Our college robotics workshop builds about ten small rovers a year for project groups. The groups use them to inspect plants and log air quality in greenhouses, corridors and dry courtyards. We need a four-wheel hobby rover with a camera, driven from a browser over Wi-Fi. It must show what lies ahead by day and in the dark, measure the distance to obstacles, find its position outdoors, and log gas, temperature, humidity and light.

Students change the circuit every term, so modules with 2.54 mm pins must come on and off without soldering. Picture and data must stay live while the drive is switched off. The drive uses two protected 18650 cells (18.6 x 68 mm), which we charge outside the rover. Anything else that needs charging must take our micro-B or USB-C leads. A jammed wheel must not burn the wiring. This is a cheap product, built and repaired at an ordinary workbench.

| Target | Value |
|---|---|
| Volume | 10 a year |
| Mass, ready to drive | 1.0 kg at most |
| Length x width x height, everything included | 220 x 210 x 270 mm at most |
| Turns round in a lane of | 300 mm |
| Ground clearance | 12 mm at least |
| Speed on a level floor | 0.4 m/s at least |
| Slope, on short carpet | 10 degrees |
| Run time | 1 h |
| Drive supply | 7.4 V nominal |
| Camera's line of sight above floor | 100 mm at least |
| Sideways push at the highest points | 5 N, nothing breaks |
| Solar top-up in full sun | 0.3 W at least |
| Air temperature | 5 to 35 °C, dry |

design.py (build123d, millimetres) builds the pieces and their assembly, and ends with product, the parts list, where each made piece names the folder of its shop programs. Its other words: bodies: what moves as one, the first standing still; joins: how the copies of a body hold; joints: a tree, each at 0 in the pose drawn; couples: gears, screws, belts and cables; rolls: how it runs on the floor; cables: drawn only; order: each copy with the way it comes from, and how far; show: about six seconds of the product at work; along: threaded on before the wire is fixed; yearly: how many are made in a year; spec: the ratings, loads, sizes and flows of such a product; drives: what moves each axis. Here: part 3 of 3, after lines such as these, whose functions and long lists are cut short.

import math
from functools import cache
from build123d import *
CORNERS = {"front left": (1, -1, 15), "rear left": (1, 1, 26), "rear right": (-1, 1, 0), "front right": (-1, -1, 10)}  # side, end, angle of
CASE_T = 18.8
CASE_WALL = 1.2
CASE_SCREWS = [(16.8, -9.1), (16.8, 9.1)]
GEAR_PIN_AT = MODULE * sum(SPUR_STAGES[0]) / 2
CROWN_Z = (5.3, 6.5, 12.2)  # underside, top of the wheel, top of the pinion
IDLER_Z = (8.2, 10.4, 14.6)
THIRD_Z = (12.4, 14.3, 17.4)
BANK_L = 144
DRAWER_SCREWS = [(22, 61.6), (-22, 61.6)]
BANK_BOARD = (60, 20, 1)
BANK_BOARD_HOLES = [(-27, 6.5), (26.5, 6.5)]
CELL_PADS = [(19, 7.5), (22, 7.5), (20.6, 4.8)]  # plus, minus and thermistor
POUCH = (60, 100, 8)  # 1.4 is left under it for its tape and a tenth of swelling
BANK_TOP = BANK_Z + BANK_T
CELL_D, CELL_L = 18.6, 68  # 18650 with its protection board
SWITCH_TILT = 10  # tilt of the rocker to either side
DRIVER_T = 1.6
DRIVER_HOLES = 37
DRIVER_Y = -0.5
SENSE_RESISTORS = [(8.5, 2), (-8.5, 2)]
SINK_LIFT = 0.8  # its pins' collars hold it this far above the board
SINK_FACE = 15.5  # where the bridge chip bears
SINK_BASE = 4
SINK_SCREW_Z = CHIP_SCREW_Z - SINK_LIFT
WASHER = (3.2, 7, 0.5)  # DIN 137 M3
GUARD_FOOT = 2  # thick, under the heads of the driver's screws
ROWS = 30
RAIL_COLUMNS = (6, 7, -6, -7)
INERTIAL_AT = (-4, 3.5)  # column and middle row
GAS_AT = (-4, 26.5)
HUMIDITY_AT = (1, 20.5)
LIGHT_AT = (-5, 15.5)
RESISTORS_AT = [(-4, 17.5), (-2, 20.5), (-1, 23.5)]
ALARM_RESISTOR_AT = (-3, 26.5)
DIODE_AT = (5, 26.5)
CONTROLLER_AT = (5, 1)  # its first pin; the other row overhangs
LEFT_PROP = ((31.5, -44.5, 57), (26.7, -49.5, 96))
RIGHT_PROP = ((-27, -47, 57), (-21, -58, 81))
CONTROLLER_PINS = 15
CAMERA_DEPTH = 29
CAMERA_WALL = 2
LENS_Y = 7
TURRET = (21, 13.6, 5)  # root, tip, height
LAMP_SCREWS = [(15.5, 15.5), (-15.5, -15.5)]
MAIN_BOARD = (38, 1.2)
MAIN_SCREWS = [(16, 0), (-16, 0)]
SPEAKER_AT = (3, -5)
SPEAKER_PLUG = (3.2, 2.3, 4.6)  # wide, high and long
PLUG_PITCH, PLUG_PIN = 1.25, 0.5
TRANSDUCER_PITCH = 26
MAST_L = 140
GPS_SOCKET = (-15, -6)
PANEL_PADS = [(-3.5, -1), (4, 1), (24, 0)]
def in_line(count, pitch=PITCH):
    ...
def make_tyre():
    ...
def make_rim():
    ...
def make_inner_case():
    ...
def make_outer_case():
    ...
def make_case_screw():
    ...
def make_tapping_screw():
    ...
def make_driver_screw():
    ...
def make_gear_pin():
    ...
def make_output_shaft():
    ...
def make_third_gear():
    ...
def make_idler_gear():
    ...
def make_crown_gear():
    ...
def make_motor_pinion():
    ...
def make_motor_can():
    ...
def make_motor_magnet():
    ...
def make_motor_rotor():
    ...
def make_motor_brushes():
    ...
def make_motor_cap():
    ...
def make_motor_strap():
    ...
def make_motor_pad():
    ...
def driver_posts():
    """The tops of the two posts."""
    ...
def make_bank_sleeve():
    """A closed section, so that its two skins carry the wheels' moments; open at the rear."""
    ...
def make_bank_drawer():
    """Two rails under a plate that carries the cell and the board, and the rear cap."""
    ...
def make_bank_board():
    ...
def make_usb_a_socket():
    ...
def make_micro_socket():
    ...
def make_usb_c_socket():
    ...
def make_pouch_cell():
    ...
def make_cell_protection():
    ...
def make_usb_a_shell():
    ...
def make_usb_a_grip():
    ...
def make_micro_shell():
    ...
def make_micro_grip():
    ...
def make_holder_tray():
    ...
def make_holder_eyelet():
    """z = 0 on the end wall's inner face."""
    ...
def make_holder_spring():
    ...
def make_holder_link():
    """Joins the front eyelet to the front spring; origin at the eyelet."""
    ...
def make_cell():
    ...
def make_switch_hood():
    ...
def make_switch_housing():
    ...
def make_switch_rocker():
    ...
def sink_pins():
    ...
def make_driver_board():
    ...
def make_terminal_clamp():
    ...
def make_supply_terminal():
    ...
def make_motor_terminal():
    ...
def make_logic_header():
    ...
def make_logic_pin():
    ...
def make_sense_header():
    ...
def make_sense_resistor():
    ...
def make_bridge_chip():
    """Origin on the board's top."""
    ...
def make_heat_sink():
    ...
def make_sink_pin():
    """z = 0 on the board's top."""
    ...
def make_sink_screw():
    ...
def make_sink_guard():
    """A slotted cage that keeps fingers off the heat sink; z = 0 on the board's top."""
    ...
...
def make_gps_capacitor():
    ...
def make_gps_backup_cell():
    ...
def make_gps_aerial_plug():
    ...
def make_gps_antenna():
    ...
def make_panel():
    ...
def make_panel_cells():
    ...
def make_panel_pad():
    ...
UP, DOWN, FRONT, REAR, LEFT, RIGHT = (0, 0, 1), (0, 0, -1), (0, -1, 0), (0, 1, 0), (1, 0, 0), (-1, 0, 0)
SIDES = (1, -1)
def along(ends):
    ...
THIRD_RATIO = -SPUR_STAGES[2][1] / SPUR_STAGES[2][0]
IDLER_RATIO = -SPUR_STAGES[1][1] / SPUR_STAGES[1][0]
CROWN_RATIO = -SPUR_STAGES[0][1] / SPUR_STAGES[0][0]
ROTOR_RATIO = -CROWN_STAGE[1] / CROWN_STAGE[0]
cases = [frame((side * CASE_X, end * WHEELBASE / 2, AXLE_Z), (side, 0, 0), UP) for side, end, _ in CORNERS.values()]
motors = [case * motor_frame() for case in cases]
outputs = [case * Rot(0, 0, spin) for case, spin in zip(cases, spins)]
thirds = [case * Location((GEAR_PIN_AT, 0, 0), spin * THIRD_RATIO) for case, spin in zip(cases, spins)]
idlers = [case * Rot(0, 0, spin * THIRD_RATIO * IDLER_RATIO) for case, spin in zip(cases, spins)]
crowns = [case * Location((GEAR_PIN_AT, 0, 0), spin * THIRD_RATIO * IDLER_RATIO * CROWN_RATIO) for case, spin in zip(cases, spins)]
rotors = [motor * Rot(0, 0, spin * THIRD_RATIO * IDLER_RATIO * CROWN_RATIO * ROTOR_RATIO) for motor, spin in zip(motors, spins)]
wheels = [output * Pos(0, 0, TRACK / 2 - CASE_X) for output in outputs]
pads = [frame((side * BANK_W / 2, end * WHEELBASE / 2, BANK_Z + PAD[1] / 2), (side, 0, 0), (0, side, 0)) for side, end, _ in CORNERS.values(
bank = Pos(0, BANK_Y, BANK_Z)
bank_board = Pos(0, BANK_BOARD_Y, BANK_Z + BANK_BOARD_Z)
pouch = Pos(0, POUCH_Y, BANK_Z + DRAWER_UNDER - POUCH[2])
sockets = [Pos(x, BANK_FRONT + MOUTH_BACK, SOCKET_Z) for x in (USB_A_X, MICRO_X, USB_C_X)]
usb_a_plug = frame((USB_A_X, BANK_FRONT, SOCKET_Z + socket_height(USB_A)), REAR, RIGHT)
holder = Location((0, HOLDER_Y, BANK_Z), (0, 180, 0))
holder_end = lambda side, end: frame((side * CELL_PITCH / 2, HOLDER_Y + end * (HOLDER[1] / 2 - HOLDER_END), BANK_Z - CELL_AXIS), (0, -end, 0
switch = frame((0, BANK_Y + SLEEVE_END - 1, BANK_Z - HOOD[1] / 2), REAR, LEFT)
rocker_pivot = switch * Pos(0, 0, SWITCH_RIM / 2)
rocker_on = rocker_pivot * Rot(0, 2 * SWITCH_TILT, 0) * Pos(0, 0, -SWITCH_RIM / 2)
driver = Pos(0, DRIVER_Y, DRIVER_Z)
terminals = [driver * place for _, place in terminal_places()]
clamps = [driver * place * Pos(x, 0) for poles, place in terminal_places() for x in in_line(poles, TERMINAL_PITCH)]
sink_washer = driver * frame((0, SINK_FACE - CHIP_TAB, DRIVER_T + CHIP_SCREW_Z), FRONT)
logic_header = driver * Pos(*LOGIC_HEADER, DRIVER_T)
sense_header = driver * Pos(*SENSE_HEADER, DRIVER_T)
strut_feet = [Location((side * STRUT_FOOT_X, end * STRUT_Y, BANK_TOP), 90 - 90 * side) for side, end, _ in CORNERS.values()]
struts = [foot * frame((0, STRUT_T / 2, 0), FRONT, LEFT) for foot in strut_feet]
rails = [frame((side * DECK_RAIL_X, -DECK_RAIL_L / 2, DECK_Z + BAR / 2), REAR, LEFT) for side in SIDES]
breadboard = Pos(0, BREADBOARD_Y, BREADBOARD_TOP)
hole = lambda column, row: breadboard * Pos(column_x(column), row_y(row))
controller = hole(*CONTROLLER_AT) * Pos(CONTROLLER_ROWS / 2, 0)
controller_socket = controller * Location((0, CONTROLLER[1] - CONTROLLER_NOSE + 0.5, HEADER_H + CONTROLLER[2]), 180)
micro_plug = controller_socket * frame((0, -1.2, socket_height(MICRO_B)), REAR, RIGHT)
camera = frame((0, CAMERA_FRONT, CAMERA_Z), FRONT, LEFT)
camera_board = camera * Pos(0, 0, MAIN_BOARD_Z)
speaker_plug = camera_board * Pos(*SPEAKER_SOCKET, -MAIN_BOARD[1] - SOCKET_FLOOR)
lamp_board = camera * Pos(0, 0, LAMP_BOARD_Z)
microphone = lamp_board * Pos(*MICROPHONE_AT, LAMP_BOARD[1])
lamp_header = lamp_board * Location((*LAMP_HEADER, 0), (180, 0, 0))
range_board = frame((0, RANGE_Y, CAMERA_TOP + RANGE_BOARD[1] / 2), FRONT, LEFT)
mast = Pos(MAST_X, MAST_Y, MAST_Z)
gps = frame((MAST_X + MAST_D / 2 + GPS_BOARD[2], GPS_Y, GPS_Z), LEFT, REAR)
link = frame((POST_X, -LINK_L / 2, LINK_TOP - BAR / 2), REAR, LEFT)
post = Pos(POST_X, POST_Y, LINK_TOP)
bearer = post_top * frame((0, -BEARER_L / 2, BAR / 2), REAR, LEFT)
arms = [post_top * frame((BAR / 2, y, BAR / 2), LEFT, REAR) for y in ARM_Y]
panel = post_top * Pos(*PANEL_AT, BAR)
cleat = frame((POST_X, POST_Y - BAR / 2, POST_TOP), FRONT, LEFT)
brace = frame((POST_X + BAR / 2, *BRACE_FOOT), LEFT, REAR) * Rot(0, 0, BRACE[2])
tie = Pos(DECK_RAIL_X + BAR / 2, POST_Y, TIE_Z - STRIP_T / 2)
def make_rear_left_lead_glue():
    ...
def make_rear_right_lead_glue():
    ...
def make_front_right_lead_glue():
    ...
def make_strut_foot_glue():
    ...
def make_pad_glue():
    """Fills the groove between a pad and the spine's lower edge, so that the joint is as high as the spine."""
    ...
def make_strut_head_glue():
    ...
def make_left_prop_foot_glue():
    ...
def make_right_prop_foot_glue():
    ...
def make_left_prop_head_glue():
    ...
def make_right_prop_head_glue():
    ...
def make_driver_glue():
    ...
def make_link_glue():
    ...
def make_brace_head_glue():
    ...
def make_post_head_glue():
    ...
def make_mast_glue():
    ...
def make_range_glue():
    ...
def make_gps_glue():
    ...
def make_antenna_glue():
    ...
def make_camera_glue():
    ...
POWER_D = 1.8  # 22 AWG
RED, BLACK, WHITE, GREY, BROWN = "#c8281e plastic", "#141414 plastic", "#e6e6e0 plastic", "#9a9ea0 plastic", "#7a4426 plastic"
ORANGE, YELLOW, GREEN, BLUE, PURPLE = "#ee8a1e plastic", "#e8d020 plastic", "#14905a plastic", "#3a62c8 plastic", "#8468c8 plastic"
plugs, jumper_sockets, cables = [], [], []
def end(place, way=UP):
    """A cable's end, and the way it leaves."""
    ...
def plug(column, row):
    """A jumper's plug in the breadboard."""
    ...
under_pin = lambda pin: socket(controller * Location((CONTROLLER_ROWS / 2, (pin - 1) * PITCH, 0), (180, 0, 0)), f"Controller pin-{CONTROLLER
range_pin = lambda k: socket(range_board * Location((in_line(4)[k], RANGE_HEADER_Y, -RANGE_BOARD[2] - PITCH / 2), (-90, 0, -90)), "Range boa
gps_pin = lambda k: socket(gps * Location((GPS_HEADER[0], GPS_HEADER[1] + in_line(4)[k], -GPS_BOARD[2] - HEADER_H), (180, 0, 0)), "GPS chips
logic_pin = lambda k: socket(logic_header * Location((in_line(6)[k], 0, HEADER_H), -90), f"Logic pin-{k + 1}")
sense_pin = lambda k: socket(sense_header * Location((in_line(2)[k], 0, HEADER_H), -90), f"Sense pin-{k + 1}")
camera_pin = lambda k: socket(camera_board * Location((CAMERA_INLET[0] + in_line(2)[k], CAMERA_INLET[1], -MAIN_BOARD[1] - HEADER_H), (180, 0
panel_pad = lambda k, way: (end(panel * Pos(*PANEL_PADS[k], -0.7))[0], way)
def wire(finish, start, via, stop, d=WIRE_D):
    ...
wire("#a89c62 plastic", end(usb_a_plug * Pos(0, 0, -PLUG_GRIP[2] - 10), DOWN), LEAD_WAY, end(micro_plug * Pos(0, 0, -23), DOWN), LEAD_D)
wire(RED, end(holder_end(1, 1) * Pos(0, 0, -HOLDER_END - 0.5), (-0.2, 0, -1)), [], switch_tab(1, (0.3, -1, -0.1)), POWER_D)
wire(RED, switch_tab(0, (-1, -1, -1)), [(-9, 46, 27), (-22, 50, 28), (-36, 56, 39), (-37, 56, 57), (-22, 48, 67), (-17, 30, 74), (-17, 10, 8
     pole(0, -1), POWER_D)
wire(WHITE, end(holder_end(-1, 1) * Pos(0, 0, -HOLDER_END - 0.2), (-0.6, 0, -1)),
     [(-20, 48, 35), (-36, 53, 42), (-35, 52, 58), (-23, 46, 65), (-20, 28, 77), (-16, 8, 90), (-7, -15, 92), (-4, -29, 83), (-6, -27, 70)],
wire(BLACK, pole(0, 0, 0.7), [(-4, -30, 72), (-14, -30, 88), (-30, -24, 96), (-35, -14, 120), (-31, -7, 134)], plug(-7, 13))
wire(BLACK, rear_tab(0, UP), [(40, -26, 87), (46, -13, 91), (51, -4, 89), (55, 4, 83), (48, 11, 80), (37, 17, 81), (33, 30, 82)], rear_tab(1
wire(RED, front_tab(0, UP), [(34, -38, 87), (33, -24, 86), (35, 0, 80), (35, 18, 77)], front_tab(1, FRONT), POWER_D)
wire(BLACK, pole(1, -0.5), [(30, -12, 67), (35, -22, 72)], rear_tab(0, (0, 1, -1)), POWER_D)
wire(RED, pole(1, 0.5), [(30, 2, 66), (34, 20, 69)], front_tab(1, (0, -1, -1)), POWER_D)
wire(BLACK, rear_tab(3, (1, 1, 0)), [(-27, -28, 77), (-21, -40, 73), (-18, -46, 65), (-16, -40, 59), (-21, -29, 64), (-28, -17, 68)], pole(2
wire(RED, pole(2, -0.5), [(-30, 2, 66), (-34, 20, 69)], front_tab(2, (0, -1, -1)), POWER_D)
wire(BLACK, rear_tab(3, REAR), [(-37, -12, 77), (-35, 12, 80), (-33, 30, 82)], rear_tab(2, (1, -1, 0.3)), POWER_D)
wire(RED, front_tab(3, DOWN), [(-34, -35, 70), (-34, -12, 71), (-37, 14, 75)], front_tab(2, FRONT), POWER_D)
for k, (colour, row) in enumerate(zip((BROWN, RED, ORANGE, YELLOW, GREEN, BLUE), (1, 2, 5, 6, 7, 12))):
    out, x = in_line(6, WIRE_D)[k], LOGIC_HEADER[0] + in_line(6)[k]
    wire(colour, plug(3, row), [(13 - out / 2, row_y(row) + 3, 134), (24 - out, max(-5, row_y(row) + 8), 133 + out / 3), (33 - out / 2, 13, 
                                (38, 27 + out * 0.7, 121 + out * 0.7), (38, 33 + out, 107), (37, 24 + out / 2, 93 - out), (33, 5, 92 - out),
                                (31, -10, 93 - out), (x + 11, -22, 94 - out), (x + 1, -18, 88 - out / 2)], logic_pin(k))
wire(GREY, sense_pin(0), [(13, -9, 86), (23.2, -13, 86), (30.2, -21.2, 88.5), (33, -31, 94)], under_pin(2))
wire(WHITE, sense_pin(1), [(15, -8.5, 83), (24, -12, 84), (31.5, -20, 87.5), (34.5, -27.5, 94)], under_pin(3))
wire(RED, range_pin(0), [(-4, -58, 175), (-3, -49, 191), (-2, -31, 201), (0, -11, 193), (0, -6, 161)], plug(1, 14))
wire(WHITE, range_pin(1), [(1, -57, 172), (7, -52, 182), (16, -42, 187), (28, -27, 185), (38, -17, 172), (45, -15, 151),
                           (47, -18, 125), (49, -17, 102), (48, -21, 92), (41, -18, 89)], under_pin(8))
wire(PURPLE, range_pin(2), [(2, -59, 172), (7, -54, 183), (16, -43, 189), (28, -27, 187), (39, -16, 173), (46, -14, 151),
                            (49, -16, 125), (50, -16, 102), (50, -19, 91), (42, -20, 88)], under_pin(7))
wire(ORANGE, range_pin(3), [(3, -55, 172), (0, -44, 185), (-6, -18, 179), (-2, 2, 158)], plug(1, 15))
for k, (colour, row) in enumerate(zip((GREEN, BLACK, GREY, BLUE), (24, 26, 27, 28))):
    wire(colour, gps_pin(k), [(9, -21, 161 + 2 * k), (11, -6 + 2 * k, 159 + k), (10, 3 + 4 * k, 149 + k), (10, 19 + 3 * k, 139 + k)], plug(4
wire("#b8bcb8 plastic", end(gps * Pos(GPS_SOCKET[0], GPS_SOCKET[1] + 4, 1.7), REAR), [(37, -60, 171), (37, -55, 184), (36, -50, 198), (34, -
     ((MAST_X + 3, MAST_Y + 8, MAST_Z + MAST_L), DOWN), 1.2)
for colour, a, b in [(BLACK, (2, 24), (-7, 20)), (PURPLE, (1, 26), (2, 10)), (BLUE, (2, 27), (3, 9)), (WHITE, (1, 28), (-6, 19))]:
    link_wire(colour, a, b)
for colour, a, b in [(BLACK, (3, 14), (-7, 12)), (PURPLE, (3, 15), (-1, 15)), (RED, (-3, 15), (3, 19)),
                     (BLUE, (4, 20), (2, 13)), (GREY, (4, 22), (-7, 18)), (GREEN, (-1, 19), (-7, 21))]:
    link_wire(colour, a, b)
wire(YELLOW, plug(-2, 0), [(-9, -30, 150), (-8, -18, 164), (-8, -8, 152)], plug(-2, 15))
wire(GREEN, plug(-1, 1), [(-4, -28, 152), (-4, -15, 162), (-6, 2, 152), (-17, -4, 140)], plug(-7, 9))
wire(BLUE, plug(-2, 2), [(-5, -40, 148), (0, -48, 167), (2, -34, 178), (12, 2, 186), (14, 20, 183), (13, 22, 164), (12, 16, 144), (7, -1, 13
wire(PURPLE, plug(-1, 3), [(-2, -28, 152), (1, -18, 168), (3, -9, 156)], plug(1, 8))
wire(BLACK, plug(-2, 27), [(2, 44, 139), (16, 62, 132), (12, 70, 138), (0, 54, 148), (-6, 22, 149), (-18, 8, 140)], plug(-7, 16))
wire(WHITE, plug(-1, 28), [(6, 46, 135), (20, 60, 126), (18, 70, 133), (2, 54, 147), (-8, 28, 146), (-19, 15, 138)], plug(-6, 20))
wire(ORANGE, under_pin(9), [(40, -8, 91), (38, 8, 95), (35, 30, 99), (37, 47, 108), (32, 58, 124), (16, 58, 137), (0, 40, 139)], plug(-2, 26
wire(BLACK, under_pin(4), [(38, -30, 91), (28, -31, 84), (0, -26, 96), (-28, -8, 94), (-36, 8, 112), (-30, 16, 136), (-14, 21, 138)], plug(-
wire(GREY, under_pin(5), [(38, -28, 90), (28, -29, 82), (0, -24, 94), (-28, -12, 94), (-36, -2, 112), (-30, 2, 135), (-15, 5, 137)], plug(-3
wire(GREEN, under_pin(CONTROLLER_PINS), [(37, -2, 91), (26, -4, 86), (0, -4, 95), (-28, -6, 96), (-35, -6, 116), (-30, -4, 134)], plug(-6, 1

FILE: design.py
# Camera and panel
for k, (colour, rail, x) in enumerate(((BROWN, -7, -0.7), (YELLOW, -6, 0.7))):
    wire(colour, plug(rail, 10), [(-28 + x, -20, 136), (-41 + x, -44, 126), (-47 + x, -56, 111), (-44 + x, -50, 98), (-32, -31 + x, 96 - x), (-19 + x, -27 + x, 98)], camera_pin(k))
wire("#d8421e plastic", panel_pad(1, (1, 1, -1)), [(80, 32, 172), (72, 37, 168), (55, 40, 162), (40, 40, 152), (25, 41, 144), (11, 35, 137)], plug(2, 25), POWER_D)
wire(BLACK, panel_pad(0, (-1, 0, -1)), [(62, 13, 164), (54, 13, 153), (42, 20, 143), (24, 27, 138), (-9, 14, 141)], plug(-7, 14))

# Inside the power bank and the camera; the speaker's leads are looped so that the face comes off
for colour, (x, y), d in zip((RED, BLACK, YELLOW), CELL_PADS, (1.4, 1.4, 0.8)):
    wire(colour, end(bank_board * Pos(x, y, BANK_BOARD[2]), (0, 1, 1)), [], end(pouch * Pos(x, -POUCH[1] / 2 - 3.5, 5), (0, -1, 0)), d)
for colour, x in ((RED, 0.5), (BLACK, -0.5)):
    loop = [tuple((camera * Pos(*at)).position) for at in ((12 + x, 10, -21), (5, 17 + x, -21), (-8, 15 + x, -21), (-13 - x, 7, -23.5))]
    wire(colour, end(camera * Pos(SPEAKER_AT[0] + 3 + 2 * x, SPEAKER_AT[1] + 7, CAMERA_WALL - CAMERA_DEPTH + 2.2), (1, 1, 1)), loop,
         end(speaker_plug * Pos(-PLUG_PITCH * x, 0, -SPEAKER_PLUG[2]), (-0.5, 0.5, -1)), 0.8)


def copies(piece, places):
    return [place * piece for place in places]


if __name__ == "__main__":
    screw = make_tapping_screw()
    assembly = Compound(children=[
        bank * make_bank_sleeve(),  # Bank sleeve-1
        bank * make_bank_drawer(),  # Bank drawer-1
        bank_board * make_bank_board(),  # Bank board-1
        sockets[0] * make_usb_a_socket(),  # Bank USB A socket-1
        sockets[1] * make_micro_socket(),  # Bank micro socket-1
        sockets[2] * make_usb_c_socket(),  # Bank USB C socket-1
        *copies(screw, [bank_board * Location((*at, 0), (180, 0, 0)) for at in BANK_BOARD_HOLES]),  # Tapping screw
        *copies(screw, [bank * Location((*at, 0), (180, 0, 0)) for at in DRAWER_SCREWS]),  # Tapping screw
        pouch * make_pouch_cell(),  # Pouch cell-1
        pouch * make_cell_protection(),  # Cell protection-1
        usb_a_plug * make_usb_a_shell(),  # Lead plug shell-1
        usb_a_plug * make_usb_a_grip(),  # Lead plug grip-1
        holder * make_holder_tray(),  # Holder tray-1
        *copies(make_holder_eyelet(), [holder_end(-1, -1), holder_end(1, 1)]),  # Holder eyelet
        *copies(make_holder_spring(), [holder_end(-1, 1), holder_end(1, -1)]),  # Holder spring
        holder_end(-1, -1) * make_holder_link(),  # Holder link-1
        *copies(make_cell(), [holder_end(side, side) * Location((0, 0, CELL_L + 0.8), (180, 0, 0)) for side in SIDES]),  # Cell
        switch * make_switch_hood(),  # Switch hood-1
        switch * make_switch_housing(),  # Switch housing-1
        rocker_on * make_switch_rocker(),  # Switch rocker-1
        *copies(make_motor_pad(), pads),  # Motor pad
        *copies(make_pad_glue(), pads),  # Pad glue
        *copies(make_inner_case(), cases),  # Inner gear case
        *copies(make_outer_case(), cases),  # Outer gear case
        *copies(make_case_screw(), [case * Pos(*at, CASE_T - CASE_WALL) for case in cases for at in CASE_SCREWS]),  # Case screw
        *copies(make_gear_pin(), [case * Pos(GEAR_PIN_AT, 0) for case in cases]),  # Gear pin
        *copies(make_output_shaft(), outputs),  # Output gear shaft
        *copies(make_third_gear(), thirds),  # Third gear
        *copies(make_idler_gear(), idlers),  # Second gear
        *copies(make_crown_gear(), crowns),  # Crown gear
        *copies(make_motor_pinion(), rotors),  # Motor pinion
        *copies(make_motor_rotor(), rotors),  # Motor rotor
        *copies(make_motor_can(), motors),  # Motor can
        *copies(make_motor_magnet(), [motor * Rot(0, 0, turn) for motor in motors for turn in (0, 180)]),  # Motor magnet
        *copies(make_motor_cap(), motors),  # Brush cap
        *copies(make_motor_brushes(), motors),  # Motor brushes
        *copies(make_motor_strap(), motors),  # Motor strap
        *copies(make_rim(), wheels),  # Rim
        *copies(make_tyre(), wheels),  # Tyre
        driver * make_driver_board(),  # Driver board-1
        terminals[0] * make_supply_terminal(),  # Supply terminal-1
        *copies(make_motor_terminal(), terminals[1:]),  # Motor terminal
        *copies(make_terminal_clamp(), clamps),  # Terminal clamp
        logic_header * make_logic_header(),  # Logic header-1
        *copies(make_logic_pin(), [logic_header * Pos(x, 0) for x in in_line(6)]),  # Logic pin
        sense_header * make_sense_header(),  # Sense header-1
        *copies(make_logic_pin(), [sense_header * Pos(x, 0) for x in in_line(2)]),  # Sense pin
        *copies(make_sense_resistor(), [driver * Pos(*at, DRIVER_T) for at in SENSE_RESISTORS]),  # Sense resistor
        driver * Pos(0, 0, DRIVER_T) * make_bridge_chip(),  # Bridge chip-1
        driver * Pos(0, SINK_FACE, DRIVER_T + SINK_LIFT) * make_heat_sink(),  # Heat sink-1
        *copies(make_sink_pin(), [driver * Pos(*at, DRIVER_T) for at in sink_pins()]),  # Sink pin
        sink_washer * make_sink_washer(),  # Sink washer-1
        sink_washer * Pos(0, 0, WASHER[2]) * make_sink_screw(),  # Sink screw-1
        driver * Pos(0, 0, DRIVER_T) * make_sink_guard(),  # Sink guard-1
        *copies(make_driver_glue(), [Pos(x, DRIVER_Y - DRIVER_HOLES / 2, BANK_TOP) for x in in_line(2, DRIVER_HOLES)]),  # Driver glue
        *copies(make_driver_screw(), [bank * Pos(x, y, top + DRIVER_T + GUARD_FOOT) for x, y, top in driver_posts()]),  # Driver screw
        *copies(make_deck_strut(), struts),  # Deck strut
        *copies(make_deck_rail(), rails),  # Deck rail
        *copies(make_strut_foot_glue(), strut_feet),  # Strut foot glue
        *copies(make_strut_head_glue(), strut_feet),  # Strut head glue
        breadboard * make_breadboard(),  # Breadboard-1
        *copies(make_row_clip(), [breadboard * place for place in row_clip_places()]),  # Row clip
        *copies(make_rail_clip(), [breadboard * place for place in rail_clip_places()]),  # Rail clip
        breadboard * make_breadboard_tape(),  # Breadboard tape-1
        controller * make_controller_board(),  # Controller board-1
        *copies(make_controller_pin(), [controller * Pos(*at) for at in controller_pin_places()]),  # Controller pin
        controller * make_controller_shield(),  # Controller shield-1
        controller_socket * make_micro_socket(),  # Controller socket-1
        micro_plug * make_micro_shell(),  # Micro plug shell-1
        micro_plug * make_micro_grip(),  # Micro plug grip-1
        hole(*INERTIAL_AT) * make_inertial_sensor(),  # Inertial sensor-1
        hole(*GAS_AT) * make_gas_sensor(),  # Gas sensor-1
        hole(*GAS_AT) * make_gas_sensor_can(),  # Gas sensor can-1
        hole(*HUMIDITY_AT) * make_humidity_sensor(),  # Humidity sensor-1
        hole(*LIGHT_AT) * make_light_sensor(),  # Light sensor-1
        *copies(make_axial_part(), [hole(*at) for at in RESISTORS_AT]),  # Resistor
        hole(*ALARM_RESISTOR_AT) * make_upright_resistor(),  # Alarm resistor-1
        hole(*DIODE_AT) * make_axial_part(),  # Panel diode-1
        *copies(make_jumper_housing(), [hole(*at) for at in plugs] + [place for place, _ in jumper_sockets]),  # Jumper housing
        *copies(make_jumper_pin(), [hole(*at) for at in plugs]),  # Jumper pin
        *copies(make_jumper_socket(), [place for place, _ in jumper_sockets]),  # Jumper socket
        camera * make_camera_shell(),  # Camera shell-1
        camera * make_camera_face(),  # Camera face-1
        camera * make_camera_pane(),  # Camera pane-1
        camera * Pos(0, LENS_Y, TURRET[2] - 1.2) * make_lens_window(),  # Lens window-1
        lamp_board * make_lamp_board(),  # Lamp board-1
        lamp_header * make_lamp_header(),  # Lamp header-1
        *copies(make_lamp_pin(), [lamp_header * Pos(x, 0) for x in in_line(4)]),  # Lamp pin
        microphone * make_mic_can(),  # Microphone can-1
        microphone * make_mic_cloth(),  # Microphone cloth-1
        microphone * make_mic_board(),  # Microphone board-1
        microphone * make_mic_terminals(),  # Microphone terminals-1
        camera_board * make_camera_board(),  # Camera board-1
        camera_board * Pos(0, LENS_Y) * make_lens_holder(),  # Lens holder-1
        camera_board * Pos(0, LENS_Y) * make_lens(),  # Lens-1
        *copies(screw, [lamp_board * Location((*at, 0), (180, 0, 0)) for at in LAMP_SCREWS]),  # Tapping screw
        *copies(screw, [camera_board * Location((*at, -MAIN_BOARD[1]), (180, 0, 0)) for at in MAIN_SCREWS]),  # Tapping screw
        camera * Pos(*SPEAKER_AT, CAMERA_WALL - CAMERA_DEPTH) * make_speaker(),  # Speaker-1
        speaker_plug * make_speaker_plug(),  # Speaker plug-1
        make_camera_glue(),  # Camera glue-1
        along(LEFT_PROP) * make_left_prop(),  # Left prop-1
        along(RIGHT_PROP) * make_right_prop(),  # Right prop-1
        make_left_prop_foot_glue(),  # Left prop foot glue-1
        make_right_prop_foot_glue(),  # Right prop foot glue-1
        make_left_prop_head_glue(),  # Left prop head glue-1
        make_right_prop_head_glue(),  # Right prop head glue-1
        range_board * make_range_board(),  # Range board-1
        *copies(make_transducer(), [range_board * Pos(x, 0) for x in in_line(2, TRANSDUCER_PITCH)]),  # Transducer
        *copies(make_transducer_mesh(), [range_board * Pos(x, 0) for x in in_line(2, TRANSDUCER_PITCH)]),  # Transducer mesh
        range_board * Pos(0, -7.6) * make_crystal(),  # Range crystal-1
        make_range_glue(),  # Range glue-1
        mast * make_mast(),  # Mast-1
        make_mast_glue(),  # Mast glue-1
        gps * make_gps_board(),  # GPS board-1
        gps * make_gps_receiver(),  # GPS receiver-1
        gps * make_gps_chips(),  # GPS chips-1
        gps * make_gps_capacitor(),  # GPS capacitor-1
        gps * make_gps_backup_cell(),  # GPS backup cell-1
        gps * Pos(*GPS_SOCKET) * make_gps_aerial_plug(),  # GPS aerial plug-1
        make_gps_glue(),  # GPS glue-1
        mast * Pos(0, 0, MAST_L) * make_gps_antenna(),  # GPS antenna-1
        mast * Pos(0, 0, MAST_L) * make_antenna_glue(),  # Antenna glue-1
        link * make_motor_link(),  # Motor link-1
        post * make_post(),  # Post-1
        brace * make_post_brace(),  # Post brace-1
        tie * make_post_tie(),  # Post tie-1
        cleat * make_post_cleat(),  # Post cleat-1
        bearer * make_panel_bearer(),  # Panel bearer-1
        *copies(make_panel_arm(), arms),  # Panel arm
        make_link_glue(),  # Link glue-1
        make_brace_head_glue(),  # Brace head glue-1
        make_post_head_glue(),  # Post head glue-1
        panel * make_panel(),  # Solar panel-1
        panel * make_panel_cells(),  # Solar cells-1
        *copies(make_panel_pad(), [panel * Pos(*at) for at in PANEL_PADS]),  # Solar pad
        make_rear_left_lead_glue(),  # Rear left lead glue-1
        make_rear_right_lead_glue(),  # Rear right lead glue-1
        make_front_right_lead_glue(),  # Front right lead glue-1
    ])

# ---------------------------------------------------------------- product


def made(folder, material, finish):
    return {"folder": folder, "material": material, "finish": finish}


def acrylic(name, finish):
    return made(name.lower().replace(" ", "_"), "acrylic", finish)


def bought(name, material, finish, grams, **more):
    return {"bought": name, "material": material, "finish": finish, "grams": grams, **more}


def named(piece, count, first=1):
    return [f"{piece}-{k}" for k in range(first, first + count)]


def one(*pieces):
    return [f"{piece}-1" for piece in pieces]


def put(names, way, travel=40):
    return {"put": names, "from": list(way), "travel": travel}


def clip_under(column, row):
    if column in RAIL_COLUMNS:
        return f"Rail clip-{RAIL_COLUMNS.index(column) + 1}"
    return f"Row clip-{row + 1 + ROWS * (column < 0)}"


def pour(names):
    return {"put": names, "in_place": "poured"}


GEAR_MOTOR = "TT gear motor with 1:48 gearbox, 3-6 V, 200 rpm, 0.25 A running, 1.2 A stalled, shaft on both sides"
POUCH_CELL = "lithium polymer pouch cell 8060100, 3.7 V, 6000 mAh, with protection board and thermistor"
HOLDER_UNIT = "cell holder with riveted contacts for 2 x 18650 in series, 77 x 41 x 20, 7.4 V"
SWITCH_UNIT = "rectangular rocker switch 21 x 15, cut-out 19.2 x 13, 1-pole, 10 A"
BREADBOARD_UNIT = "solderless breadboard, 400 points, self-adhesive"
CONTROLLER_UNIT = "ESP32 DevKit V1 Wi-Fi controller module, 30 pins, 5 V"
MICROPHONE_UNIT = "electret microphone capsule 6 x 2.7, pins, -42 dB"
CAMERA_UNIT = "1080p Wi-Fi camera module 38 x 38 with 3.6 mm M12 lens and 2-pin speaker socket, 5 V"
RANGE_UNIT = "HC-SR04P ultrasonic range sensor module, 3.3 V"
GPS_UNIT = "GY-NEO6MV2 GPS module, 5 V"
GAS_UNIT = "MQ-2 gas sensor module, 5 V"
PANEL_UNIT = "resin-coated solar module, 0.5 W at 5.5 V, black back, 55 x 70"
LEAD_A, LEAD_B = "USB plug, USB-A, moulded on the lead, 2 A", "USB plug, micro-B, moulded on the lead, 2 A"
TERMINAL_UNIT = "screw terminal block, pcb 5.00 mm, 2.5 mm2, 300 V, 10 A"
SIX_PINS, FOUR_PINS, TWO_PINS = (f"pin header 1x{n}, 2.54 mm pitch" for n in (6, 4, 2))
JUMPER_END = "crimped end of a jumper wire, 2.54 mm"
TOY_YELLOW, BANK_GREY, BOARD_BLUE, TERMINAL_BLUE, MILKY = "#e6d014 plastic", "#343c44 plastic", "#1e4c86 plastic", "#2c7cd0 plastic", "#d2d6da translucent plastic"

# What each fillet wets, and its grams
FILLETS = {
    "Camera glue": (one("Camera shell", "Breadboard"), 0.1),
    "Left prop foot glue": (one("Left prop", "Bank sleeve"), 0.1),
    "Right prop foot glue": (one("Right prop", "Bank sleeve"), 0.2),
    "Left prop head glue": (one("Left prop", "Camera shell"), 0.1),
    "Right prop head glue": (one("Right prop", "Camera shell"), 0.1),
    "Range glue": (one("Range board", "Camera shell"), 0.2),
    "Mast glue": (one("Mast", "Camera shell"), 0.5),
    "GPS glue": (one("Mast", "GPS board"), 0.3),
    "Antenna glue": (one("Mast", "GPS antenna"), 0.3),
    "Link glue": (one("Motor link", "Post", "Post brace") + named("Motor can", 2), 2.2),
    "Brace head glue": (one("Post", "Post brace"), 0.2),
    "Post head glue": (one("Post", "Panel bearer", "Solar panel"), 0.7),
    "Rear left lead glue": (["Motor can-2"], 0.1),
    "Rear right lead glue": (["Motor can-3"], 0.1),
    "Front right lead glue": (["Motor can-4"], 0.1),
}
fillet_of_glue = lambda name, grams: bought(f"hot-melt resin glue from a 7 mm stick, {name.lower().removesuffix(' glue')}", "EVA", MILKY, grams)

pieces = {
    "Rim": made("rim", "PA12", TOY_YELLOW),
    "Tyre": made("tyre", "rubber NR", "black rubber"),
    "Bank sleeve": made("bank_sleeve", "PA12", BANK_GREY),
    "Bank drawer": made("bank_drawer", "PA12", BANK_GREY),
    "Switch hood": made("switch_hood", "PA12", "black plastic"),
    "Bank board": made("bank_board", "FR4", "green plastic"),
    "Driver board": made("driver_board", "FR4", "red plastic"),
    "Sink guard": made("sink_guard", "PA12", "black plastic"),
    "Heat sink": {**made("heat_sink", "aluminium 6063-T6", "black anodised aluminium"),
                  "threads": [{"male": False, "d": 3, "pitch": 0.5, "from": [0, 0, SINK_SCREW_Z], "to": [0, SINK_BASE, SINK_SCREW_Z]}]},
    "Camera shell": made("camera_shell", "PA12", "white plastic"),
    "Camera face": made("camera_face", "PA12", "#0c0a0e plastic"),
    "Camera pane": made("camera_pane", "acrylic", "#0c0a0e plastic"),
    "Lamp board": made("lamp_board", "FR4", "green plastic"),
    **{name: acrylic(name, MILKY) for name in ("Motor pad", "Deck strut", "Deck rail", "Motor link", "Post tie", "Post cleat", "Panel bearer", "Panel arm")},
    **{name: acrylic(name, "clear") for name in ("Left prop", "Right prop", "Post brace")},
    "Post": made("post", "PC", MILKY),  # these two take the rover's fall
    "Mast": made("mast", "PC", "clear"),
    "Inner gear case": bought(GEAR_MOTOR, "ABS", TOY_YELLOW, 3.6),
    "Outer gear case": bought(GEAR_MOTOR, "ABS", TOY_YELLOW, 3.4),
    "Case screw": bought(GEAR_MOTOR, "steel", "zinc steel", 0.3),
    "Gear pin": bought(GEAR_MOTOR, "steel", "steel", 0.45),
    "Output gear shaft": bought(GEAR_MOTOR, "acetal (POM)", "white plastic", 1.8),
    "Third gear": bought(GEAR_MOTOR, "acetal (POM)", "white plastic", 0.6),
    "Second gear": bought(GEAR_MOTOR, "acetal (POM)", "white plastic", 0.8),
    "Crown gear": bought(GEAR_MOTOR, "acetal (POM)", "white plastic", 0.45),
    "Motor pinion": bought(GEAR_MOTOR, "acetal (POM)", "white plastic", 0.07),
    "Motor rotor": bought(GEAR_MOTOR, "steel and copper", "copper", 6.4),
    "Motor can": bought(GEAR_MOTOR, "steel", "zinc steel", 5.9),
    "Motor magnet": bought(GEAR_MOTOR, "ferrite", "dark grey paint", 2.3),
    "Brush cap": bought(GEAR_MOTOR, "PA6", "black plastic", 0.7),
    "Motor brushes": bought(GEAR_MOTOR, "phosphor bronze", "copper", 0.12),
    "Motor strap": bought(GEAR_MOTOR, "PVC", "clear", 0.3, flexible=True),
    "Bank USB A socket": bought("USB-A socket, mid-mount, 5 V 2 A", "steel", "nickel", 1.6),
    "Bank micro socket": bought("USB micro-B socket, 5 V 2 A", "steel", "nickel", 0.25),
    "Bank USB C socket": bought("USB-C socket, 6 pins, 5 V 3 A", "steel", "nickel", 0.5),
    "Tapping screw": {"bought": "TAPPING 1.7x5"},
    "Driver screw": {"bought": "TAPPING 2.6x8"},
    "Sink pin": bought("knurled solder pin with collar, 1.3 mm, tinned", "brass", "tin", 0.13),
    "Sink screw": {"bought": "ISO7045 M3x6"},
    "Sink washer": {"bought": "DIN137 M3"},
    "Pouch cell": bought(POUCH_CELL, "foil pouch, lithium polymer", "aluminium", 110),
    "Cell protection": bought(POUCH_CELL, "circuit board under polyimide tape", "#2450c0 plastic", 1.5),
    "Lead plug shell": bought(LEAD_A, "steel", "nickel", 1.3),
    "Lead plug grip": bought(LEAD_A, "PVC", "white plastic", 4),
    "Micro plug shell": bought(LEAD_B, "steel", "nickel", 0.3),
    "Micro plug grip": bought(LEAD_B, "PVC", "white plastic", 2.5),
    "Holder tray": bought(HOLDER_UNIT, "ABS", "black plastic", 13.2),
    "Holder eyelet": bought(HOLDER_UNIT, "brass", "brass", 0.35),
    "Holder spring": bought(HOLDER_UNIT, "spring steel", "blackened steel", 0.6, flexible=True),
    "Holder link": bought(HOLDER_UNIT, "brass", "nickel", 0.1),
    "Cell": bought("18650 lithium-ion cell, 3.7 V, 2600 mAh, with protection board and PTC thermistor", "steel can, lithium-ion", "#3a78dc plastic", 47),
    "Switch housing": bought(SWITCH_UNIT, "pa66", "black plastic", 3),
    "Switch rocker": bought(SWITCH_UNIT, "pa66", "black plastic", 1),
    "Supply terminal": bought(TERMINAL_UNIT, "PA6", TERMINAL_BLUE, 0.8),
    "Motor terminal": bought(TERMINAL_UNIT, "PA6", TERMINAL_BLUE, 0.5),
    "Terminal clamp": bought(TERMINAL_UNIT, "brass", "tin", 0.6),
    "Logic header": bought(SIX_PINS, "PBT", "black plastic", 0.13),
    "Logic pin": bought(SIX_PINS, "brass", "tin", 0.04),
    "Sense header": bought(TWO_PINS, "PBT", "black plastic", 0.04),
    "Sense pin": bought(TWO_PINS, "brass", "tin", 0.04),
    "Sense resistor": bought("resistor 0.2 ohm, 1 W, size 2512", "ceramic", "black plastic", 0.04),
    "Bridge chip": bought("L298N dual H-bridge chip, Multiwatt 15, 2 A a channel", "copper and epoxy", "black plastic", 5.5),
    "Breadboard": bought(BREADBOARD_UNIT, "ABS", "#e4e8de plastic", 24),
    "Row clip": bought(BREADBOARD_UNIT, "phosphor bronze", "nickel", 0.2, flexible=True),
    "Rail clip": bought(BREADBOARD_UNIT, "phosphor bronze", "nickel", 1.2, flexible=True),
    "Breadboard tape": bought(BREADBOARD_UNIT, "adhesive tape", "#cfc8a4 plastic", 1.5),
    "Controller board": bought(CONTROLLER_UNIT, "FR4", "#1c2020 plastic", 7),
    "Controller pin": bought(CONTROLLER_UNIT, "brass", "tin", 0.04),
    "Controller shield": bought(CONTROLLER_UNIT, "nickel silver", "nickel", 1.5),
    "Controller socket": bought(CONTROLLER_UNIT, "steel", "nickel", 0.25),
    "Inertial sensor": bought("MPU-6050 inertial sensor module, 3.3 V", "FR4", BOARD_BLUE, 2),
    "Gas sensor": bought(GAS_UNIT, "FR4", BOARD_BLUE, 3),
    "Gas sensor can": bought(GAS_UNIT, "stainless steel 304", "stainless steel 304", 4.5),
    "Humidity sensor": bought("DHT11 temperature and humidity sensor, 3.3 V", "ABS", "#3c64dc plastic", 1),
    "Light sensor": bought("GL5528 photoresistor", "ceramic", "#c87850 plastic", 0.2),
    "Resistor": bought("resistor 10k, 0.25 W, axial", "ceramic", "#d0b890 plastic", 0.2),
    "Alarm resistor": bought("resistor 20k, 0.25 W, axial", "ceramic", "#d0b890 plastic", 0.2),
    "Panel diode": bought("BAT48 Schottky diode, 0.35 A", "epoxy", "black plastic", 0.15),
    "Jumper housing": bought(JUMPER_END, "PA6", "black plastic", 0.08),
    "Jumper pin": bought(JUMPER_END, "brass", "tin", 0.12),
    "Jumper socket": bought(JUMPER_END, "brass", "tin", 0.12),
    "Lens window": bought("cover glass 10.6 x 0.7", "glass", "clear", 0.15),
    "Lamp header": bought(FOUR_PINS, "PBT", "black plastic", 0.09),
    "Lamp pin": bought(FOUR_PINS, "brass", "tin", 0.035),
    "Microphone can": bought(MICROPHONE_UNIT, "aluminium", "aluminium", 0.16),
    "Microphone cloth": bought(MICROPHONE_UNIT, "polyester cloth", "black", 0.001),
    "Microphone board": bought(MICROPHONE_UNIT, "glass epoxy board", "green", 0.09),
    "Microphone terminals": bought(MICROPHONE_UNIT, "tinned copper", "tin", 0.008),
    "Camera board": bought(CAMERA_UNIT, "FR4", "#1c2020 plastic", 10),
    "Lens holder": bought(CAMERA_UNIT, "PC", "black plastic", 2.5),
    "Lens": bought(CAMERA_UNIT, "glass in a plastic barrel", "black plastic", 3),
    "Speaker": bought("miniature speaker, 20 mm, 8 ohm, 0.5 W", "steel", "zinc steel", 2.5),
    "Speaker plug": bought("2-pin plug with leads, 1.25 mm pitch", "PA6", "white plastic", 0.05),
    "Range board": bought(RANGE_UNIT, "FR4", BOARD_BLUE, 4),
    "Transducer": bought(RANGE_UNIT, "aluminium", "aluminium", 2),
    "Transducer mesh": bought(RANGE_UNIT, "steel", "#34383a paint", 0.1),
    "Range crystal": bought(RANGE_UNIT, "steel", "nickel", 0.5),
    "GPS board": bought(GPS_UNIT, "FR4", BOARD_BLUE, 2.2),
    "GPS receiver": bought(GPS_UNIT, "nickel silver", "nickel", 1.6),
    "GPS chips": bought(GPS_UNIT, "epoxy", "black plastic", 0.5),
    "GPS capacitor": bought(GPS_UNIT, "epoxy", "#e0c028 plastic", 0.05),
    "GPS backup cell": bought(GPS_UNIT, "stainless steel 304", "nickel", 0.1),
    "GPS aerial plug": bought(GPS_UNIT, "brass", "copper", 0.1),
    "GPS antenna": bought("ceramic patch GPS antenna 25 x 25 with coaxial lead", "ceramic", "#c8a888 plastic", 16),
    "Solar panel": bought(PANEL_UNIT, "fibreglass and epoxy", "#1a1418 plastic", 15),
    "Solar cells": bought(PANEL_UNIT, "silicon", "#141c3c plastic", 1.9),
    "Solar pad": bought(PANEL_UNIT, "tinned copper", "tin", 0.03),
    **{name: fillet_of_glue(name, grams) for name, grams in (("Pad glue", 0.07), ("Driver glue", 0.2), ("Strut foot glue", 0.25), ("Strut head glue", 0.15))},
    **{name: fillet_of_glue(name, grams) for name, (_, grams) in FILLETS.items()},
}

# Glue is solvent cement between two pieces of acrylic or polycarbonate and hot melt wherever no comment says otherwise; films between flat faces aren't drawn
bodies, joints, couples, drives, joins = {"frame": []}, [], [], [], []
drive_steps = []
for k, (corner, (side, _, _)) in enumerate(CORNERS.items()):
    n, outward, forward = k + 1, [side, 0, 0], [1, 0, 0]
    train = [("wheel", ["Output gear shaft", "Rim", "Tyre"], wheels[k], forward, None, None),
             ("third gear", ["Third gear"], thirds[k] * Pos(0, 0, THIRD_Z[1]), forward, THIRD_RATIO, "Output gear shaft"),
             ("second gear", ["Second gear"], idlers[k] * Pos(0, 0, IDLER_Z[1]), forward, IDLER_RATIO, "Third gear"),
             ("crown gear", ["Crown gear"], crowns[k] * Pos(0, 0, CROWN_Z[1]), forward, CROWN_RATIO, "Second gear"),
             ("rotor", ["Motor pinion", "Motor rotor"], rotors[k], [0, 0, -side], ROTOR_RATIO, "Crown gear")]
    for stage, (name, members, place, axis, ratio, mate) in enumerate(train):
        bodies[f"{corner} {name}"] = [f"{member}-{n}" for member in members]
        joints.append({"name": f"{corner} {name}", "type": "hinge", "on": "frame", "moves": f"{corner} {name}", "at": list(place.position), "axis": axis})
        if ratio:
            couples.append({"follows": f"{corner} {name}", "drive": f"{corner} {train[stage - 1][0]}", "ratio": ratio, "between": [f"{members[0]}-{n}", f"{mate}-{n}"]})
    # The motor's figures at 6 V; with both motors of a side stalled, the driver's drop leaves each about 0.05 N m
    drives.append({"joint": f"{corner} wheel", "by": [f"Motor can-{n}", f"Motor rotor-{n}"], "rated": 0.02, "peak": 0.08, "speed": 900})
    joins += [[f"Rim-{n}", f"Output gear shaft-{n}", "press"],
              [f"Tyre-{n}", f"Rim-{n}", "snap"],  # its beads are stretched over the rim's lips and drop into the grooves behind them
              [f"Motor pad-{n}", "Bank sleeve-1", "glue"], [f"Inner gear case-{n}", f"Motor pad-{n}", "glue"],
              [f"Pad glue-{n}", "Bank sleeve-1", "glue"], [f"Pad glue-{n}", f"Motor pad-{n}", "glue"], [f"Strut foot glue-{n}", f"Motor pad-{n}", "glue"],
              [f"Deck strut-{n}", "Bank sleeve-1", "glue"], [f"Deck rail-{1 + k // 2}", f"Deck strut-{n}", "glue"],
              [f"Strut foot glue-{n}", f"Deck strut-{n}", "glue"], [f"Strut foot glue-{n}", "Bank sleeve-1", "glue"],
              [f"Strut head glue-{n}", f"Deck strut-{n}", "glue"], [f"Strut head glue-{n}", f"Deck rail-{1 + k // 2}", "glue"]]
    unit = [name for name, piece in pieces.items() if piece.get("bought") == GEAR_MOTOR]
    # The wheel is pressed on at the bench with the shaft's inner stub on an anvil, and levered off against the gear case: no glue takes that force
    drive_steps += [
        {"group": f"{corner} drive", "steps": [
            {"put": [copy for name in unit for copy in (named(name, 2, 2 * n - 1) if name in ("Case screw", "Motor magnet") else [f"{name}-{n}"])]},
            {"group": f"{corner} wheel", "steps": [{"put": [f"Rim-{n}"]}, put([f"Tyre-{n}"], outward, 30)]},
            put([f"@{corner} wheel"], outward)]},
        put([f"@{corner} drive"], outward)]
bodies["rocker"] = ["Switch rocker-1"]
joints.append({"name": "main switch", "type": "hinge", "on": "frame", "moves": "rocker", "at": list(rocker_pivot.position), "axis": [0, 0, 1],
               "range": [0, 2 * SWITCH_TILT], "holds_by": one("Switch rocker", "Switch housing")})  # on at 0; a spring inside it holds either end

# Each plug, and the outer legs of each part, with column and row
IN_BREADBOARD = [
    *zip(named("Jumper pin", len(plugs)), plugs),
    *[(f"Controller pin-{k + 1}", (CONTROLLER_AT[0], CONTROLLER_AT[1] + k)) for k in range(CONTROLLER_PINS)],
    *[(copy, (column, round(row + way * span / 2))) for way in SIDES for copy, (column, row), span in [
        ("Inertial sensor-1", INERTIAL_AT, 7), ("Gas sensor-1", GAS_AT, 3), ("Humidity sensor-1", HUMIDITY_AT, 3),
        ("Light sensor-1", LIGHT_AT, 1), ("Alarm resistor-1", ALARM_RESISTOR_AT, 1), ("Panel diode-1", DIODE_AT, 3),
        *[(f"Resistor-{k + 1}", at, 3) for k, at in enumerate(RESISTORS_AT)]]],
]
joins += [
    *[[copy, "Bank board-1", "solder"] for copy in one("Bank USB A socket", "Bank micro socket", "Bank USB C socket")],
    *[[copy, "Driver board-1", "solder"] for copy in one("Bridge chip") + named("Sense pin", 2) + named("Sense resistor", 2) + named("Terminal clamp", len(clamps)) + named("Logic pin", 6) + named("Sink pin", 2)],
    *[[copy, "Heat sink-1", "press"] for copy in named("Sink pin", 2)],
    *[[copy, other, "glue"] for copy in named("Driver glue", 2) for other in one("Bank sleeve", "Driver board")],
    *[[copy, "Lamp board-1", "solder"] for copy in one("Microphone terminals") + named("Lamp pin", 4)],
    *[[copy, "Controller board-1", "solder"] for copy in one("Controller shield", "Controller socket") + named("Controller pin", 2 * CONTROLLER_PINS)],
    *[[copy, "Holder tray-1", "snap"] for copy in named("Cell", 2)],
    *[[copy, clip_under(*at), "clamp"] for copy, at in IN_BREADBOARD],  # a part's inner legs are gripped too
    *[[f"Jumper socket-{k + 1}", on, "press"] for k, (_, on) in enumerate(jumper_sockets)],  # spring contacts, pulled off by hand
    *[["Breadboard tape-1", copy, "glue"] for copy in named("Deck rail", 2)],  # by its own adhesive
    *[[copy, other, "glue"] for copy in named("Panel arm", 2) for other in one("Panel bearer", "Solar panel")],
    *[[f"{name}-1", copy, "glue"] for name, (wetted, _) in FILLETS.items() for copy in wetted],
    *[[*one(a, b), how] for a, b, how in [
        ("Pouch cell", "Bank drawer", "glue"),  # double-sided tape
        ("Cell protection", "Pouch cell", "glue"),  # welded to the cell's tabs and taped over
        ("Holder tray", "Bank sleeve", "glue"), ("Switch hood", "Bank sleeve", "glue"), ("Switch housing", "Switch hood", "snap"),
        ("Lead plug shell", "Bank USB A socket", "press"), ("Micro plug shell", "Controller socket", "press"),  # held by the sockets' springs
        ("Speaker plug", "Camera board", "press"),  # spring contacts, pulled off by hand
        ("Lens window", "Camera face", "glue"), ("Speaker", "Camera shell", "glue"), ("Microphone cloth", "Microphone can", "glue"),  # adhesive film
        ("Camera pane", "Camera face", "glue"),  # adhesive film, cut away at the lamps' windows
        ("Camera face", "Camera shell", "snap"), ("Camera shell", "Breadboard", "glue"),
        ("Range board", "Camera shell", "glue"), ("GPS antenna", "Mast", "glue"),
        ("Post", "Motor link", "glue"), ("Post brace", "Post", "glue"), ("Post brace", "Motor link", "glue"),
        ("Post tie", "Post", "glue"), ("Post tie", "Deck rail", "glue"),
        ("Panel bearer", "Post", "glue"), ("Post cleat", "Post", "glue"), ("Post cleat", "Panel bearer", "glue"), ("Solar panel", "Panel bearer", "glue")]],
]


def sockets_on(header, way, travel):
    numbers = [k + 1 for k, (_, on) in enumerate(jumper_sockets) if on.startswith(header)]
    return [put([f"Jumper socket-{n}", f"Jumper housing-{len(plugs) + n}"], way, travel) for n in numbers]


# The camera's front, the drawer and the cells go in last: each comes out of the finished rover the way it went in.
# Leads are soldered, plugged and tacked as their ends come within reach, and aren't steps here
order = [
    {"put": one("Bank sleeve")},
    put(one("Holder tray", "Holder link") + named("Holder eyelet", 2) + named("Holder spring", 2), DOWN, 20),
    put(one("Switch hood"), DOWN, 20),
    put(one("Switch housing", "Switch rocker"), REAR, 30),
    put(named("Motor pad", 2), LEFT, 20),
    put(named("Motor pad", 2, 3), RIGHT, 20),
    pour(named("Pad glue", 4)),
    *drive_steps,
    {"group": "driver", "steps": [
        {"put": one("Driver board")},
        put(one("Supply terminal") + named("Terminal clamp", 3), UP, 20),
        *[put([f"Motor terminal-{n}", *named("Terminal clamp", 2, 2 * n + 2)], UP, 20) for n in (1, 2)],
        put(one("Logic header") + named("Logic pin", 6), UP, 20),
        put(named("Sense resistor", 2), UP, 20),
        put(one("Sense header") + named("Sense pin", 2), UP, 20),
        {"group": "bridge", "steps": [
            {"put": one("Heat sink")},
            put(named("Sink pin", 2), DOWN, 10),
            *[put(one(name), FRONT, 20) for name in ("Bridge chip", "Sink washer", "Sink screw")]]},  # with thermal paste under the chip
        put(["@bridge"], UP, 20),
        *sockets_on("Logic pin", UP, 20),
        *sockets_on("Sense pin", UP, 20)]},
    pour(named("Driver glue", 2)),
    put(["@driver"], UP),
    put(one("Sink guard"), UP),
    put(named("Driver screw", 2), UP),  # the cells' and motors' leads and the ground wire are clamped now, while the terminals lie open from above
    *[step for n in range(1, 5) for step in (put([f"Deck strut-{n}"], UP, 50), pour([f"Strut foot glue-{n}"]))],
    put(named("Deck rail", 2), UP, 20),
    pour(named("Strut head glue", 4)),
    put(one("Breadboard", "Breadboard tape") + named("Row clip", 2 * ROWS) + named("Rail clip", len(RAIL_COLUMNS)), UP, 20),
    put(one("Controller board", "Controller shield", "Controller socket") + named("Controller pin", 2 * CONTROLLER_PINS), UP, 20),
    *sockets_on("Controller pin", DOWN, 8),
    put(one("Gas sensor", "Gas sensor can"), UP, 20),
    put(one("Inertial sensor", "Humidity sensor", "Light sensor", "Alarm resistor", "Panel diode") + named("Resistor", 3), UP, 20),
    *[put([f"Jumper pin-{k + 1}", f"Jumper housing-{k + 1}"], UP, 25) for k in range(len(plugs))],
    put(one("Micro plug shell", "Micro plug grip"), REAR),
    *[step for name, (foot, head) in (("Left prop", LEFT_PROP), ("Right prop", RIGHT_PROP))
      for step in (put(one(name), (Vector(head) - Vector(foot)).normalized(), 20), pour(one(f"{name} foot glue")))],
    {"group": "camera shell", "steps": [{"put": one("Camera shell")}, put(one("Speaker"), FRONT)]},
    put(["@camera shell"], FRONT),
    pour(one("Camera glue", "Left prop head glue", "Right prop head glue")),
    put(one("Range board", "Range crystal") + named("Transducer", 2) + named("Transducer mesh", 2), UP),
    pour(one("Range glue")),
    *sockets_on("Range board", UP, 20),
    put(one("Mast"), LEFT),
    pour(one("Mast glue")),
    put(one("GPS board", "GPS receiver", "GPS chips", "GPS capacitor", "GPS backup cell", "GPS aerial plug"), LEFT),
    pour(one("GPS glue")),
    *sockets_on("GPS chips", RIGHT, 20),
    put(one("GPS antenna"), UP, 20),
    pour(one("Antenna glue")),
    {"group": "post frame", "steps": [  # cemented on the bench
        {"put": one("Motor link")},
        put(one("Post"), UP, 20),
        put(one("Post brace"), LEFT, 20),
        pour(one("Brace head glue")),
        put(one("Post tie"), RIGHT, 20)]},
    put(["@post frame"], LEFT),  # its link passes between the two cans until its tie meets the deck's rail
    pour(one("Link glue", "Rear left lead glue", "Rear right lead glue", "Front right lead glue")),
    put(one("Panel bearer"), UP, 20),
    put(one("Post cleat"), FRONT, 10),
    put(named("Panel arm", 2), LEFT),
    put(one("Solar panel", "Solar cells") + named("Solar pad", len(PANEL_PADS)), UP, 20),
    pour(one("Post head glue")),
    {"group": "camera front", "steps": [
        {"put": one("Camera face")},
        put(one("Camera pane", "Lens window"), FRONT, 10),
        {"group": "lamp board", "steps": [
            {"put": one("Lamp board")},
            put(one("Microphone can", "Microphone cloth", "Microphone board", "Microphone terminals"), FRONT, 10),
            put(one("Lamp header") + named("Lamp pin", 4), REAR, 10)]},
        put(["@lamp board"], REAR, 20),
        put(named("Tapping screw", 2, 5), REAR, 20),
        put(one("Camera board", "Lens holder", "Lens"), REAR, 25),
        put(named("Tapping screw", 2, 7), REAR, 20),
        put(one("Speaker plug"), REAR, 10)]},
    put(["@camera front"], FRONT),
    *sockets_on("Camera board", REAR, 14),
    {"group": "drawer", "steps": [
        {"put": one("Bank drawer")},
        {"group": "bank board", "steps": [{"put": one("Bank board")}, put(one("Bank USB A socket", "Bank micro socket", "Bank USB C socket"), UP, 15)]},
        put(["@bank board"], DOWN, 20),
        put(named("Tapping screw", 2), DOWN, 20),
        put(one("Pouch cell", "Cell protection"), DOWN, 20)]},
    put(["@drawer"], REAR, BANK_L),
    put(named("Tapping screw", 2, 3), DOWN, 20),
    put(one("Lead plug shell", "Lead plug grip"), FRONT, 20),
    put(named("Cell", 2), DOWN, 25),
]

product = {
    "name": "Four-wheel exploration rover with camera",
    "yearly": 10,
    "pieces": pieces,
    "bodies": bodies,
    "joins": joins,
    "joints": joints,
    "couples": couples,
    "drives": drives,
    "rolls": {"along": list(FRONT), "wheels": [[f"{corner} wheel", f"Tyre-{k + 1}"] for k, corner in enumerate(CORNERS)]},
    "cables": cables,
    "order": order,
    "show": [{"move": {"roll": 250}, "seconds": 2}, {"light": True, "seconds": 1}, {"move": {"roll": -100}, "seconds": 2}, {"move": {"roll": 0}, "seconds": 1},
             {"move": {"main switch": 2 * SWITCH_TILT}, "seconds": 0.5}],
    "spec": {
        "grams": 900,
        "volts": 7.4,
        "run_hours": 1,
    },
}
